Makers of instruments, radios and data equipment need a BNC crimp plug for thin, flexible coaxial leads. A technician fits it to the cable once, with ordinary hand tools. After that anyone must be able to join it to a standard jack and lock it by hand with a quarter turn, without twisting the cable. It must not rattle when unmated. When locked, the mating face must keep out splashes; the cable end needs no seal.

The cable has a 0.5 mm conductor, a 1.5 mm core of PTFE or polyethylene, one braid and a 2.5 to 2.8 mm jacket. Customers own hexagon dies of 1.07 and 5.41 mm.

We make small connectors and fittings. We have stamping, moulding, bar turning, milling, die casting, plating and assembly, and regular suppliers of springs, seals, ceramics and stock metals.

| Target | Limit |
| --- | --- |
| Volume | 200,000 a year |
| Factory cost | 1.80 euro |
| Envelope, crimped | 16 mm across, 36 mm long |
| Mass | 14 g |
| Signal | 50 ohm; VSWR 1.35 at most to 4 GHz |
| Test voltage | 750 V rms |
| Temperature | -65 to +165 °C |
| Life | 500 matings |
| Pull on coupling / cable | 445 N / 89 N |
| Locking torque | 0.28 N m at most |

Standard interface, in mm from the plane where the outer contacts meet:

| Feature | Size |
| --- | --- |
| Jack shell bore / outside | 8.10–8.15 / 9.60–9.70 |
| Jack rim / socket tip | 8.31–8.51 / 4.55–5.23 |
| Two opposite studs | 2.0 diameter, 11.0 over both; loaded side at 3.03–3.33 |
| Plug pin | 1.32–1.37; tip 0.35–1.02 back |
| Plug insulator | rim at least 0.15 back; recess at least 4.83 wide, floor at least 5.33 back |
| Coupling bore | 9.78–9.91 |

## Design

**What the jack leaves me**

The interface fixes the front of this plug, so I measure everything from the contact plane. I have three jobs left: a lock that takes up the jack's tolerances, a 50 ohm path down to a 1.5 mm core, and a cable end that a technician can fit with two dies. The heavy load is the 445 N pull on the coupling. The cable sees only 89 N.

I put the pin at 1.35 mm with its tip 0.8 back, so it enters the shallowest socket by 4.55 - 0.8 = 3.75 mm. The insulator's recess is 4.85 wide with its floor at 5.5, which leaves 0.27 to the longest socket. The coupling bore is 9.85.

For the outer contact I weigh a separate beryllium copper finger sleeve against fingers cut in the body itself. The sleeve would be the better spring, but it adds a piece, a joint in the signal return and a dear alloy. The beads are 8.25 across in a bore of 8.10 to 8.15, so each finger bends only 0.05 to 0.075 mm. Brass bends that far, and the cost aim settles it for now; how much grip it loses at 165 °C must be worked out before release. Three saw cuts across the front make six fingers, 0.325 thick with slits 6.0 long. I estimate 2 to 3 N a finger. The beads are turned to their final size, which saves a flaring operation. The insulator's tube stands 0.1 inside the fingers and stops them under a side pull.

**A lock with a millimetre to move in**

The nut carries two entry grooves, each leading to a ramp that ends in a detent 90 degrees on. With the studs at 3.03 to 3.33, the detent holds the nut 0.52 to 0.22 mm forward of rest, and the crest before it takes up to 0.80. I allow 1.0 mm of travel, so about 0.2 is left at each end.

The spring has to fit round the body behind its flange. A round-wire coil is the obvious candidate. With 0.8 mm wire, an 11.1 mean diameter and two active turns, its rate is 77,000 x 0.8^4 / (8 x 11.1^3 x 2) = 1.4 N/mm. It would need 10 mm of compression for 14 N, and over 4 mm of fitted height. That fits the 36 mm limit, but it adds length and mass and is awkward to hold down during closing. A single wave washer would have to bend 1.0 mm for the travel alone, with the preload on top. A crest-to-crest wave spring of four turns shares its whole 2.2 mm deflection at 0.55 a turn. I buy one in 301 stainless, 12.6 x 9.6 x 0.25, 3.6 free and 11.5 N/mm. Fitted at 2.4 high it gives 1.2 x 11.5 = 13.8 N, which stops the rattle. At the end of travel it gives 25 N, and I estimate its stress there at 1,130 MPa.

At the highest crest the spring pushes with 2.0 x 11.5 = 23 N. With friction at 0.6, the ramp needs 23 x 5.3 x 0.93 = 113 N mm and the spring's rubbing faces 23 x 0.6 x 5.55 = 77 N mm, together 0.19 N m.

**Keeping the nut on at 445 N**

A snap ring could hold the nut, but its groove needs more wall all round the band: 0.8 mm more diameter adds about 1 g, plus another piece. I roll the nut's own lip over a retaining washer instead. The pull then runs from the studs through the nut, lip and washer to a solid step on the body, so the spring carries no more than 25 N of it.

- **Lip:** 445 N round a 12.85 circle is 11 N/mm. At a 0.25 lever on the 0.3 mm thinnest section, that is about 185 MPa. Should the washer tilt onto the lip's inner edge, the lever is 0.48 and the stress about 350, near C260's yield, so the lip may have to be thicker.
- **Washer:** the load enters at about 8.95 diameter and leaves at 12.85, which tries to dish it. As a plain 0.5 mm disc it would see well over 1,000 MPa. With a hub that makes it 1.7 mm deep I get about 200 MPa.
- **Waist:** beside the two slots about 9.6 mm² is left, so the mean stress is 46 MPa. Bending of the front ring over the slots comes on top and needs a pull test.

The lip decides the nut's alloy: C260 brass bears rolling. The washer and body aren't cold formed, so they are free-cutting C360. I turn the nut's waist down to 11.4, just over the studs. Left at 14.1 it would add about 2 g and use up the mass allowance. The grip is a sunken diamond knurl at 14.5.

A 1.5 mm silicone gasket sits against the flange. The jack's rim squeezes it 0.16 to 0.36 mm, or 11 to 24 %.

**Fifty ohms down to a thin core**

PTFE covers the temperature range. Round the pin's 2.14 shank in the 7.05 bore it gives 60 / √2.08 x ln(7.05 / 2.14) = 49.6 ohm, and a thin air gap raises that slightly.

The pin could go in from the front, with a small hole for the cable behind it. The technician would then have to press in the insulator as well. I want the body finished at the factory, so the pin comes in from behind and catches by a barb. Its 2.7 collar needs a 2.8 neck bore, where the bare core would run at about 84 ohm. A brass adapter with a 1.7 bore fills the neck and brings this to 52 to 54 ohm, depending on the core's plastic.

A PTFE spacer lies between pin and adapter. It passes the push on, so the cable carries none, and keeps the crimped barrel off the neck. It is slit, so it clips on after the pin is crimped and nothing is in the way of the die. In the slit 0.78 mm of air insulates the barrel from the neck. At the 1,061 V peak that is 2.1 kV/mm at the barrel, against about 3 for air. Endwise, the barrel as lengthened by the crimp leaves about 0.6 mm to the adapter.

**Filling two dies**

The pin's barrel is 1.25 across with a 0.6 hole. With the conductor it has 1.14 mm² of metal for the 0.99 mm² of the 1.07 hexagon, so it closes solid and lengthens a little; 1.0 mm is free behind it. The pin is C260, which bears the crimp. Gold goes on this piece only, for the 500 matings; the other metal contacts are nickel plated.

The neck's 4.7 circle and the ferrule's wall add up to 17.35 + 7.91 = 25.3 mm², which is the area of the 5.41 hexagon. The braid makes the grip tight. A 0.15 deep knurl is specified on the neck, though drawn plain. The ferrule is annealed copper, cut from quarter-inch tube whose own 3.05 bore passes the jacket.

**Making and assembling**

At 200,000 a year all the metal pieces that we make are turned, then plated before joining. The nut's slots and the body's slits are milled. The insulator is turned, the spacer cut from extruded tube, the gasket compression moulded.

At the factory the insulator is pressed into the body, the gasket stretched over the fingers and the nut slid on from the front. The spring and washer follow from behind, and the lip is rolled. The technician threads on the ferrule, strips 3.8 mm of conductor and 13 mm of core, slides the adapter under the braid, crimps the pin and clips in the spacer. He pushes this train home, lays the braid on the neck and crimps the ferrule.

**Check against the brief**

| Target | Verdict |
| --- | --- |
| Interface | nominal sizes are inside, but the recess's width and the pin's diameter by only 0.02; they need tolerances that keep them at 4.83 or more and 1.37 or less |
| Envelope | met: 14.5 of 16 across; 31.2 of 36 long, 32.2 with the nut forward |
| Mass | met: 12 of 14 g |
| VSWR | to be tested; I estimate 1.2 |
| 750 V | to be tested; 2.1 kV/mm in the slit, 0.6 mm of air to the adapter |
| Temperature, 500 matings | to be tested |
| 445 N | to be tested once the lip is settled; the other sections worked above stay near 200 MPa or below |
| 89 N on cable | to be tested |
| Torque | met by calculation: 0.19 of 0.28 N m |
| No twist in the cable | to be tested: the nut turns on the body, but the spring's faces can drag the body with up to 77 N mm |
| No rattle | met once fitted to a cable: 13.8 N on the nut at rest; the ferrule is loose until it is crimped |
| Splash seal | to be tested |
| Cost | not costed; brass fingers, gold on one piece, stock tube and the rolled lip serve it |

Some weak spots stay open. The barb, collar and crimp barrel are short steps away from 50 ohm. On the deepest jack I estimate that the gasket takes 12 of the spring's 16 N, so little is left to seat the fingers; a softer or narrower gasket has to be worked out. Pushing the nut straight over the crest takes up to 23 N, so the user has to let the turn do that work. Clipping the spacer over the core strains it slightly past what I'd like, once; if it stays spread, the slit must be wider. C260 cuts slowly; a leaded brass that still bears rolling, such as C353, is the first saving to look at.

design.py (build123d, millimetres) builds the pieces and their assembly, and ends with product, the parts list, where each made piece names the folder of its shop programs. Its other words: bodies: what moves as one, the first standing still; joins: how the copies of a body hold; joints: a tree, each at 0 in the pose drawn; loose: taken away before the rest moves; flexible: thin and springy; stops: copies that meet at the end of a range; springs: their two ends; order: each copy with the way it comes from, and how far; show: about six seconds of the product at work; set: formed after fitting; yearly: how many are made in a year; spec: the ratings, loads, sizes and flows of such a product.

FILE: design.py
"""Straight 50 ohm BNC crimp plug for RG174 / RG316 cable.

Each piece lies along Z with its front face at z = 0; an outline lists (diameter, depth behind that face).
"""
import math
from itertools import pairwise

from build123d import *


# Mating face for a standard BNC jack; the reference plane is the tip of the fingers
NUT_BORE = 9.85
BEAD_D = 8.25  # touches the 8.23 gauge ring, grips the jack's bore of 8.10 to 8.15; turned to size, not flared
BARREL_D = 8.0  # slides in that bore
RECESS_D, RECESS_FLOOR = 4.85, 5.5
RIM_BACK = 0.3  # the insulator's rim behind the plane
PIN_D, SHANK_D = 1.35, 2.14
TIP_BACK = 0.8  # the pin's tip behind the plane, 0.35 to 1.02 by the standard; sold loose, the pin is drawn fitted
GASKET_BACK = 8.15  # the jack's rim reaches 8.31 to 8.51, and squeezes the gasket by 11 to 24 %
STUD_BACK = 3.2  # the bearing side of the jack's studs behind the plane, 3.03 to 3.33
PLANE = 1.3  # the plane behind the nut's face

# Gasket, washers and the stack that they make behind the nut's face
GASKET_D, GASKET_BORE, GASKET_T = 11.0, 7.6, 1.5  # 30 Shore A; drawn free, it is stretched onto the barrel
FLANGE_D, FLANGE_T = 12.7, 0.5
WAVE_OD, WAVE_ID, WAVE_T = 12.6, 9.6, 0.25  # a coiled wave washer pushes the nut rearward
WAVES, WAVE_TURNS = 2.5, 4  # waves to the turn, and turns that lie crest to crest
WAVE_FREE, WAVE_HIGH, WAVE_RATE = 3.6, 2.4, 11.5  # heights, and N/mm: 14 N at rest, 18 N locked, 25 N at the stop
RETAINER_D, RETAINER_BORE, RETAINER_T, RETAINER_LEAD = 13.3, 8.3, 0.5, 0.1
HUB_D, HUB_L, HUB_CHAMFER = 11.8, 1.7, 0.4  # keeps the retaining washer from dishing and prising the lip open
TRAVEL = 1.0  # of the nut, until the retaining washer meets the spring seat; the crest takes 0.8 at most
FLANGE_AT = PLANE + GASKET_BACK + GASKET_T
SPRING_AT = FLANGE_AT + FLANGE_T
RETAINER_AT = SPRING_AT + WAVE_HIGH

# Coupling nut
RING_D, RING_L, RING_CHAMFER = 13.9, 2.4, 0.45
MOUTH = 0.5  # chamfer of the bore
EDGE = 0.15  # broken edges
WAIST_D = 11.4
BAND_D, BAND_AT, BAND_CHAMFER = 14.1, 8.5, 0.3
KNURL_D, KNURL_FROM, KNURL_TO = 14.5, 9.5, 13.4  # DIN 82 RGV 1.0
KNURL_TEETH, KNURL_ROWS, KNURL_HELIX = 40, 4, 30
KNURL_DEEP, KNURL_RIDGE = 0.35, 0.1
KNURL_RISE = (KNURL_D - BAND_D) / 2
GASKET_ROOM_D, GASKET_ROOM_AT = 11.6, 9.3
SPRING_ROOM_D = 12.8  # guides the wave washer
LIP_SEAT_D, LIP_D, LIP_T, LIP_R = 13.35, 12.4, 0.4, 0.6  # rolled over the retaining washer
LIP_AT = RETAINER_AT + RETAINER_T
NUT_L = LIP_AT + LIP_T
OPEN_L = NUT_L + 0.3  # as turned, before the lip is rolled
SLOT_W, SLOT_TURN = 2.5, 90  # for the BNC jack's two studs, 2.0 across and 11.0 over both
GROOVE_AT = 5.0  # radius to the middle of an entry groove
RAMP_FROM, RAMP_TO, DETENT_AT = 4.8, 6.55, 6.1  # depths of the slot's middle line
CREST_TURN, CREST_HIGH = 80, 0.3  # the crest that a stud passes before it drops into the detent
LOCKED = DETENT_AT - SLOT_W / 2 - PLANE - STUD_BACK  # how far a jack holds the nut forward
SLOT_R = (NUT_BORE + WAIST_D) / 4  # the middle of the waist's wall

# Body
FINGER_D, FINGER_BORE, FINGER_L = 7.8, 7.15, 6.2
BEAD_L = 1.0
FINGERS, SLIT_W, SLIT_L = 6, 0.6, 6.0
SEAT_D, SEAT_FLOOR = 7.05, 12.2  # for the insulator
BARB_D, BARB_AT, BARB_L = 6.7, 10.4, 1.0  # a ridge in that seat, behind which the insulator catches
PLAY = 0.1  # behind each barb, so that it goes fully home
SPRING_SEAT_D = 9.3
COLLAR_D, COLLAR_END = 8.2, 14.3  # ferrule and crimp die butt against it
NECK_D, NECK_BORE, NECK_L = 4.7, 2.8, 9.5  # with braid and ferrule it fills a 5.41 hexagon die
NECK_KNURL, NECK_PLAIN = 0.15, 2.0  # depth of the knurl that grips the braid, and its distance from the collar; drawn plain
NECK_TIP_D, NECK_TIP_L = 4.0, 1.0
BODY_FLANGE = FLANGE_AT - PLANE
BODY_STOP = RETAINER_AT - TRAVEL - PLANE
BODY_L = COLLAR_END + NECK_L

# Insulator
TUBE_D = 6.95  # backs the fingers before they take a set
PLUG_D = 7.1  # pressed into the body; 50 ohm round the pin's shank
PIN_HOLE, PIN_HOLE_L = 2.1, 1.5  # the short land that grips the pin
PASSAGE_D = 2.3  # lets the pin's barb run free up to that land
FRONT_POCKET_D, FRONT_POCKET_L = 2.5, 0.9  # for the pin's barb
REAR_POCKET_D, REAR_POCKET_L = 2.8, 1.3  # for the pin's collar and the spacer
INSULATOR_L = SEAT_FLOOR - RIM_BACK
INSULATOR_CATCH = BARB_AT + PLAY - RIM_BACK
PASSAGE_DEEP = SEAT_FLOOR - RECESS_FLOOR - FRONT_POCKET_L - PIN_HOLE_L

# Centre pin
POINT_D, POINT_L = 0.5, 0.8
PIN_BARB_D, PIN_NOSE_D, PIN_BARB_L = 2.25, 1.9, 0.7
PIN_COLLAR_D, PIN_COLLAR_L = 2.7, 0.5
CRIMP_D, CRIMP_L = 1.25, 2.5  # crimp barrel: with the conductor it fills a 1.07 hexagon die
WIRE_HOLE, WIRE_MOUTH, WIRE_DEEP = 0.6, 0.8, 4.0  # for the 0.5 conductor
SIGHT_AT = 3.5  # cross hole that shows the conductor, from the pin's rear
PIN_CATCH = RECESS_FLOOR + FRONT_POCKET_L - PLAY - TIP_BACK
PIN_COLLAR_AT = SEAT_FLOOR - REAR_POCKET_L - TIP_BACK
CRIMP_AT = PIN_COLLAR_AT + PIN_COLLAR_L
PIN_L = CRIMP_AT + CRIMP_L

# Spacer and cable adapter, which push the pin home
SPACER_D, SPACER_BORE, SPACER_L = 2.6, 1.6, 3.5  # insulates the crimp barrel from neck and adapter
SPACER_SLIT = 1.3  # it goes on from the side after the pin is crimped: passes the barrel and clips over the core
ADAPTER_D, CORE_HOLE, CORE_MOUTH = 2.75, 1.7, 1.9  # for the cable's 1.5 core
CONE_D, CONE_L = 2.3, 2.2  # spreads the braid
HEAD_GAP = 0.3  # the adapter's head stands off the neck when the pin is home
SPACER_AT = TIP_BACK + CRIMP_AT
ADAPTER_AT = SPACER_AT + SPACER_L
ADAPTER_HEAD = BODY_L + HEAD_GAP - ADAPTER_AT
ADAPTER_L = ADAPTER_HEAD + CONE_L

# Ferrule, from 1/4 x 0.065 inch soft copper tube; round as it is before the hexagon die closes it
FERRULE_D, FERRULE_L = 6.35, 12.7
STEP_D, STEP_L = 4.1, 2.9
FERRULE_BORE, FERRULE_DEEP = 5.5, 11.2  # leaves room for the braid round the neck
JACKET_HOLE = 3.05  # for the cable's jacket of 2.5 to 2.8
DRILL_POINT = 118

NUT_ROLL, BODY_ROLL = 223, 40

RING_FRONT = [(RING_D - 2 * RING_CHAMFER, 0), (RING_D, RING_CHAMFER)]
RING_REAR = [(RING_D, RING_L - EDGE), (RING_D - 2 * EDGE, RING_L), (WAIST_D, RING_L)]
BAND_FRONT = [
    (WAIST_D, BAND_AT), (BAND_D - 2 * BAND_CHAMFER, BAND_AT), (BAND_D, BAND_AT + BAND_CHAMFER),
    (BAND_D, KNURL_FROM - KNURL_RISE), (KNURL_D, KNURL_FROM)]
BAND_REAR = [(KNURL_D, KNURL_TO), (BAND_D, KNURL_TO + KNURL_RISE)]
NUT_INSIDE = [
    (NUT_BORE + 2 * MOUTH, 0), (NUT_BORE, MOUTH), (NUT_BORE, GASKET_ROOM_AT), (GASKET_ROOM_D, GASKET_ROOM_AT),
    (GASKET_ROOM_D, FLANGE_AT), (SPRING_ROOM_D, FLANGE_AT), (SPRING_ROOM_D, RETAINER_AT), (LIP_SEAT_D, RETAINER_AT)]
ROLLED_LIP = [(BAND_D, NUT_L), (LIP_D, NUT_L), (LIP_D, LIP_AT), (LIP_SEAT_D, LIP_AT)]
OPEN_LIP = [(BAND_D, OPEN_L), (LIP_SEAT_D, OPEN_L)]
BODY_FRONT = [
    (FINGER_D, BEAD_L), (FINGER_D, FINGER_L), (BARREL_D, FINGER_L + EDGE), (BARREL_D, BODY_FLANGE), (FLANGE_D, BODY_FLANGE)]
BODY_REAR = [
    (FLANGE_D, BODY_FLANGE + FLANGE_T), (SPRING_SEAT_D, BODY_FLANGE + FLANGE_T), (SPRING_SEAT_D, BODY_STOP),
    (COLLAR_D, BODY_STOP), (COLLAR_D, COLLAR_END - EDGE), (COLLAR_D - 2 * EDGE, COLLAR_END),
    (NECK_D, COLLAR_END), (NECK_D, BODY_L - NECK_TIP_L), (NECK_TIP_D, BODY_L)]
NECK_MOUTH = [(NECK_BORE + 2 * EDGE, BODY_L), (NECK_BORE, BODY_L - EDGE)]
BODY_INSIDE = [
    (FINGER_BORE + EDGE, 0), (FINGER_BORE, EDGE), (FINGER_BORE, FINGER_L), (SEAT_D, FINGER_L + 2 * EDGE),
    (SEAT_D, BARB_AT - BARB_L), (BARB_D, BARB_AT - EDGE), (BARB_D, BARB_AT)]
BEHIND_BARB = [(SEAT_D, BARB_AT), (SEAT_D, SEAT_FLOOR), (NECK_BORE, SEAT_FLOOR)]
INSULATOR_OUTSIDE = [
    (TUBE_D - EDGE, 0), (TUBE_D, EDGE), (TUBE_D, FINGER_L), (PLUG_D, FINGER_L + 2 * EDGE),
    (PLUG_D, INSULATOR_CATCH - BARB_L - 2 * EDGE), (BARB_D, INSULATOR_CATCH - 3 * EDGE), (BARB_D, INSULATOR_CATCH), (PLUG_D, INSULATOR_CATCH),
    (PLUG_D, INSULATOR_L - 3 * EDGE), (PLUG_D - 2 * EDGE, INSULATOR_L)]
PIN_FRONT = [
    (POINT_D, 0), (PIN_D, POINT_L), (PIN_D, PIN_CATCH - PIN_BARB_L), (PIN_NOSE_D, PIN_CATCH - PIN_BARB_L), (PIN_BARB_D, PIN_CATCH)]
PIN_REAR = [(SHANK_D, PIN_CATCH), (SHANK_D, PIN_COLLAR_AT), (PIN_COLLAR_D, PIN_COLLAR_AT)]
PIN_BARREL = [(PIN_COLLAR_D, CRIMP_AT), (CRIMP_D, CRIMP_AT), (CRIMP_D, PIN_L)]
ADAPTER_TUBE = [(ADAPTER_D - 2 * EDGE, 0), (ADAPTER_D, 2 * EDGE), (ADAPTER_D, ADAPTER_HEAD), (NECK_TIP_D, ADAPTER_HEAD)]
ADAPTER_CONE = [(NECK_TIP_D, ADAPTER_HEAD + 2 * EDGE), (CONE_D, ADAPTER_L)]
RETAINER_OUTSIDE = [
    (RETAINER_D - RETAINER_LEAD, 0), (RETAINER_D, RETAINER_LEAD), (RETAINER_D, RETAINER_T),
    (HUB_D, RETAINER_T), (HUB_D, HUB_L - HUB_CHAMFER), (HUB_D - 2 * HUB_CHAMFER, HUB_L)]
FERRULE_OUTSIDE = [
    (FERRULE_D, 0), (FERRULE_D, FERRULE_L - EDGE), (FERRULE_D - 2 * EDGE, FERRULE_L), (STEP_D, FERRULE_L),
    (STEP_D, FERRULE_L + STEP_L - EDGE), (STEP_D - 2 * EDGE, FERRULE_L + STEP_L)]
FERRULE_INSIDE = [(FERRULE_BORE + 2 * EDGE, 0), (FERRULE_BORE, EDGE), (FERRULE_BORE, FERRULE_DEEP)]


def points(outline):
    return [(d / 2, -depth) for d, depth in outline]


def drill_tip(d):
    return d / 2 / math.tan(math.radians(DRILL_POINT / 2))


def half_section(outline):
    """The face between an outline and the axis."""
    with BuildSketch(Plane.XZ) as section:
        Polygon(*points(dict.fromkeys([(0, outline[0][1]), *outline, (0, outline[-1][1])])), align=None)
    return section.sketch


def bayonet_slot():
    """The ramp for one stud, from its corner under the entry groove round to the detent at +X."""
    reach, rise = WAIST_D - NUT_BORE, RAMP_TO - RAMP_FROM
    with BuildPart() as slot:
        with BuildLine():
            Helix(rise * 360 / SLOT_TURN, rise, SLOT_R, center=(0, 0, -RAMP_TO))
        with BuildSketch(Plane.XZ), Locations((SLOT_R, -RAMP_TO)):
            Rectangle(reach, SLOT_W)
        sweep(is_frenet=True)
        with BuildSketch(Plane.YZ.offset(SLOT_R)):
            SlotCenterPoint((0, -(RAMP_TO + DETENT_AT) / 2), (0, -DETENT_AT), SLOT_W)
        with BuildSketch(Plane.YZ.rotated((0, 0, SLOT_TURN)).offset(SLOT_R)), Locations((0, -RAMP_FROM)):
            Circle(SLOT_W / 2)
        extrude(amount=reach / 2, both=True)
    return slot.part


def knurl_pit():
    """One sunken pyramid of the knurl, at +X."""
    across = math.pi * KNURL_D / KNURL_TEETH / 2 - KNURL_RIDGE / 2
    along = across / math.tan(math.radians(KNURL_HELIX))
    with BuildPart() as pit:
        with BuildSketch(Plane.YZ.offset(KNURL_D / 2)):
            Polygon((across, 0), (0, along), (-across, 0), (0, -along), align=None)
        loft([Vertex(KNURL_D / 2 - KNURL_DEEP, 0, 0), pit.pending_faces[0]])
    return pit.part


def make_nut(rolled=True):
    lip = ROLLED_LIP if rolled else OPEN_LIP
    with BuildPart() as nut:
        with BuildSketch(Plane.XZ) as wall:
            Polygon(*points(RING_FRONT + RING_REAR + BAND_FRONT + BAND_REAR + lip + NUT_INSIDE[::-1]), align=None)
            if rolled:
                fillet(wall.vertices().group_by(Axis.Y)[0].sort_by(Axis.X)[-1], LIP_R)
        revolve(axis=Axis.Z)
        with BuildSketch(), PolarLocations(GROOVE_AT, 2, SLOT_TURN):
            Circle(SLOT_W / 2)
        extrude(amount=-RAMP_FROM, mode=Mode.SUBTRACT)
        with PolarLocations(0, 2):
            add(bayonet_slot(), mode=Mode.SUBTRACT)
        for row in range(KNURL_ROWS + 1):
            depth = KNURL_FROM + row * (KNURL_TO - KNURL_FROM) / KNURL_ROWS
            with Locations((0, 0, -depth)), PolarLocations(0, KNURL_TEETH, row * 180 / KNURL_TEETH):
                add(knurl_pit(), mode=Mode.SUBTRACT)
    return nut.part


def make_body():
    with BuildPart() as body:
        with BuildSketch(Plane.XZ):
            with BuildLine():
                ThreePointArc(points([(FINGER_D, 0), (BEAD_D, BEAD_L / 2), BODY_FRONT[0]]))
                Polyline(points([*BODY_FRONT, *BODY_REAR, *NECK_MOUTH, *BEHIND_BARB[::-1], *BODY_INSIDE[::-1], (FINGER_D, 0)]))
            make_face()
        revolve(axis=Axis.Z)
        with BuildSketch(), PolarLocations(FINGER_D / 2, FINGERS):
            Rectangle(FINGER_D / 2, SLIT_W)
        extrude(amount=-SLIT_L, mode=Mode.SUBTRACT)
    return body.part


def drilled(d, deep, face):
    """What a drill takes out from the rear face of a piece, its point included."""
    return half_section([(0, face - deep - drill_tip(d)), (d, face - deep), (d, face)])


def make_insulator():
    floor = RECESS_FLOOR - RIM_BACK
    with BuildPart() as insulator:
        revolve(half_section(INSULATOR_OUTSIDE), Axis.Z)
        CounterSinkHole(RECESS_D / 2, RECESS_D / 2 + EDGE, floor, 90)
        with Locations((0, 0, -floor)):
            CounterBoreHole(PIN_HOLE / 2, FRONT_POCKET_D / 2, FRONT_POCKET_L)
        revolve(drilled(PASSAGE_D, PASSAGE_DEEP, INSULATOR_L), Axis.Z, mode=Mode.SUBTRACT)
        with Locations(Plane.YX.offset(INSULATOR_L)):
            CounterSinkHole(REAR_POCKET_D / 2, REAR_POCKET_D / 2 + EDGE, REAR_POCKET_L, 90)
    return insulator.part


def make_pin():
    with BuildPart() as pin:
        revolve(half_section(PIN_FRONT + PIN_REAR + PIN_BARREL), Axis.Z)
        revolve(drilled(WIRE_HOLE, WIRE_DEEP, PIN_L), Axis.Z, mode=Mode.SUBTRACT)
        with Locations(Plane.YX.offset(PIN_L)):
            CounterSinkHole(WIRE_HOLE / 2, WIRE_MOUTH / 2, WIRE_DEEP, 90)
        with Locations(Plane.YZ), Locations((0, SIGHT_AT - PIN_L)):
            Hole(WIRE_HOLE / 2)
    return pin.part


def make_adapter():
    with BuildPart() as adapter:
        revolve(half_section(ADAPTER_TUBE + ADAPTER_CONE), Axis.Z)
        with Locations(Plane.YX.offset(ADAPTER_L)):
            CounterSinkHole(CORE_HOLE / 2, CORE_MOUTH / 2, counter_sink_angle=90)
    return adapter.part


def make_ferrule():
    with BuildPart() as ferrule:
        revolve(half_section(FERRULE_OUTSIDE), Axis.Z)
        revolve(half_section([*FERRULE_INSIDE, (0, FERRULE_DEEP + drill_tip(FERRULE_BORE))]), Axis.Z, mode=Mode.SUBTRACT)
        with Locations(Plane.YX.offset(FERRULE_L + STEP_L)):
            CounterSinkHole(JACKET_HOLE / 2, JACKET_HOLE / 2 + EDGE, counter_sink_angle=90)
    return ferrule.part


def make_gasket():
    with BuildPart() as gasket:
        with BuildSketch():
            Circle(GASKET_D / 2)
            Circle(GASKET_BORE / 2, mode=Mode.SUBTRACT)
        extrude(amount=-GASKET_T)
    return gasket.part


def make_spacer():
    with BuildPart() as spacer:
        with BuildSketch():
            Circle(SPACER_D / 2)
            Circle(SPACER_BORE / 2, mode=Mode.SUBTRACT)
            Rectangle(SPACER_D, SPACER_SLIT, align=(Align.MIN, Align.CENTER), mode=Mode.SUBTRACT)
        extrude(amount=-SPACER_L)
    return spacer.part


def make_retaining_washer():
    with BuildPart() as washer:
        revolve(half_section(RETAINER_OUTSIDE), Axis.Z)
        CounterSinkHole(RETAINER_BORE / 2, RETAINER_BORE / 2 + EDGE, counter_sink_angle=90)  # clears the collar's root
    return washer.part


def make_wave_washer():
    """One flat wire, coiled so that the crests of each turn bear on those of the next."""
    crests, steps, gap = round(2 * WAVES) + 1, 6, 0.01
    pitch = (WAVE_HIGH + gap) / WAVE_TURNS
    depths = [k // crests * pitch + k % 2 * (pitch - WAVE_T - gap) for k in range(crests * WAVE_TURNS)]
    wire = [((k + step / steps) * math.pi / WAVES, a + (b - a) * math.sin(step / steps * math.pi / 2) ** 2)
            for k, (a, b) in enumerate(pairwise(depths)) for step in range(steps)]
    rims = [Edge.make_spline([(d / 2 * math.cos(angle), d / 2 * math.sin(angle), -depth) for angle, depth in wire]) for d in (WAVE_ID, WAVE_OD)]
    with BuildPart() as washer:
        extrude(Face.make_surface_from_curves(*rims), amount=WAVE_T, dir=(0, 0, -1))
    return washer.part


def at(depth, roll=0):
    """A place on the plug's axis, which lies along X with the mating face toward +X."""
    return Location((-depth, 0, KNURL_D / 2), (0, 90, roll))


def on_axis(depth):
    return [-depth, 0, KNURL_D / 2]


if __name__ == "__main__":
    assembly = Compound(children=[
        at(PLANE, BODY_ROLL) * make_body(),  # Body-1
        at(PLANE + RIM_BACK) * make_insulator(),  # Insulator-1
        at(PLANE + TIP_BACK) * make_pin(),  # Centre pin-1
        at(PLANE + GASKET_BACK) * make_gasket(),  # Gasket-1
        at(0, NUT_ROLL) * make_nut(),  # Coupling nut-1
        at(SPRING_AT) * make_wave_washer(),  # Wave washer-1
        at(RETAINER_AT) * make_retaining_washer(),  # Retaining washer-1
        at(PLANE + SPACER_AT) * make_spacer(),  # Spacer-1
        at(PLANE + ADAPTER_AT) * make_adapter(),  # Cable adapter-1
        at(PLANE + COLLAR_END) * make_ferrule(),  # Ferrule-1
    ])

FRONT, REAR, ABOVE = [1, 0, 0], [-1, 0, 0], [0, 0, 1]
product = {
    "name": "BNC crimp plug, 50 ohm",
    "yearly": 200000,
    "pieces": {
        "Body": {"folder": "body", "material": "brass C360", "finish": "nickel"},
        "Insulator": {"folder": "insulator", "material": "PTFE", "finish": "white plastic"},
        "Centre pin": {"folder": "centre_pin", "material": "brass C260", "finish": "gold"},
        "Gasket": {"folder": "gasket", "material": "silicone", "finish": "#5a1a16 rubber"},
        "Coupling nut": {"folder": "coupling_nut", "material": "brass C260", "finish": "nickel", "set": True},
        "Wave washer": {"bought": f"crest-to-crest wave spring {WAVE_OD} x {WAVE_ID} x {WAVE_T}, stainless, {WAVE_TURNS} turns, "
                                  f"{WAVE_FREE} free, {WAVE_RATE} N/mm",
                        "material": "stainless spring steel 301", "finish": "stainless steel", "grams": 0.45, "flexible": True},
        "Retaining washer": {"folder": "retaining_washer", "material": "brass C360", "finish": "nickel"},
        "Spacer": {"folder": "spacer", "material": "PTFE", "finish": "white plastic"},
        "Cable adapter": {"folder": "cable_adapter", "material": "brass C360", "finish": "nickel"},
        "Ferrule": {"folder": "ferrule", "material": "copper", "finish": "nickel"},
    },
    "bodies": {"body": ["Body-1"], "nut": ["Coupling nut-1", "Retaining washer-1"], "ferrule": ["Ferrule-1"]},

    "joins": [
        ["Insulator-1", "Body-1", "press"],  # and caught behind the barb in the seat
        ["Centre pin-1", "Insulator-1", "press"],  # and caught between its barb and its collar
        ["Coupling nut-1", "Retaining washer-1", "stake"],  # the lip is rolled over all round
    ],
    "joints": [
        {"name": "bayonet", "type": "turn-slide", "on": "body", "moves": "nut", "at": on_axis(0), "axis": FRONT, "range": [0, TRAVEL]},
        # as sold, the ferrule is only slid on; once a cable is fitted, the braid centres it and it is crimped
        {"name": "ferrule", "type": "turn-slide", "on": "body", "moves": "ferrule", "at": on_axis(PLANE + COLLAR_END), "axis": REAR,
         "range": [0, FERRULE_L], "loose": True},
    ],
    "stops": [{"joint": "bayonet.slide", "at": 0, "between": ["Coupling nut-1", "Body-1"]},
              {"joint": "bayonet.slide", "at": TRAVEL, "between": ["Retaining washer-1", "Body-1"]}],
    "springs": [{"copy": "Wave washer-1", "from": ["body", on_axis(SPRING_AT)], "to": ["nut", on_axis(RETAINER_AT)]}],
    "order": [
        {"put": ["Body-1"]},
        {"put": ["Insulator-1"], "from": FRONT, "travel": 15},
        {"put": ["Gasket-1"], "from": FRONT, "travel": 12},
        {"put": ["Coupling nut-1"], "from": FRONT, "travel": 16},
        *[{"put": [copy], "from": REAR, "travel": 18} for copy in ("Wave washer-1", "Retaining washer-1")],
        # on the cable: the adapter goes up to the jacket, the pin is crimped, and then the spacer is clipped in between them
        {"group": "cable end", "steps": [
            {"put": ["Cable adapter-1"]},
            {"put": ["Centre pin-1"], "from": FRONT, "travel": 5},
            {"put": ["Spacer-1"], "from": ABOVE, "travel": 5}]},
        # these go in with the cable, onto which the ferrule is threaded first
        *[{"put": [copy], "from": REAR, "travel": 25} for copy in ("@cable end", "Ferrule-1")],
    ],
    "show": [
        {"move": {"bayonet.turn": SLOT_TURN / 2}, "seconds": 0.8},
        {"move": {"bayonet.turn": CREST_TURN, "bayonet.slide": LOCKED + CREST_HIGH}, "seconds": 1},
        {"move": {"bayonet.turn": SLOT_TURN, "bayonet.slide": LOCKED}, "seconds": 0.5},
        {"move": {"bayonet.turn": SLOT_TURN}, "seconds": 1},
        {"move": {"bayonet.slide": TRAVEL}, "seconds": 0.7},
        {"move": {"bayonet.turn": SLOT_TURN / 2, "bayonet.slide": 0}, "seconds": 1.2},
        {"move": {"bayonet.turn": 0}, "seconds": 0.8},
    ],
    "spec": {"size": [PLANE + COLLAR_END + FERRULE_L + STEP_L, KNURL_D, KNURL_D], "grams": 12,
             "loads": [{"on": "Coupling nut-1", "newtons": 445, "way": FRONT}]},
}
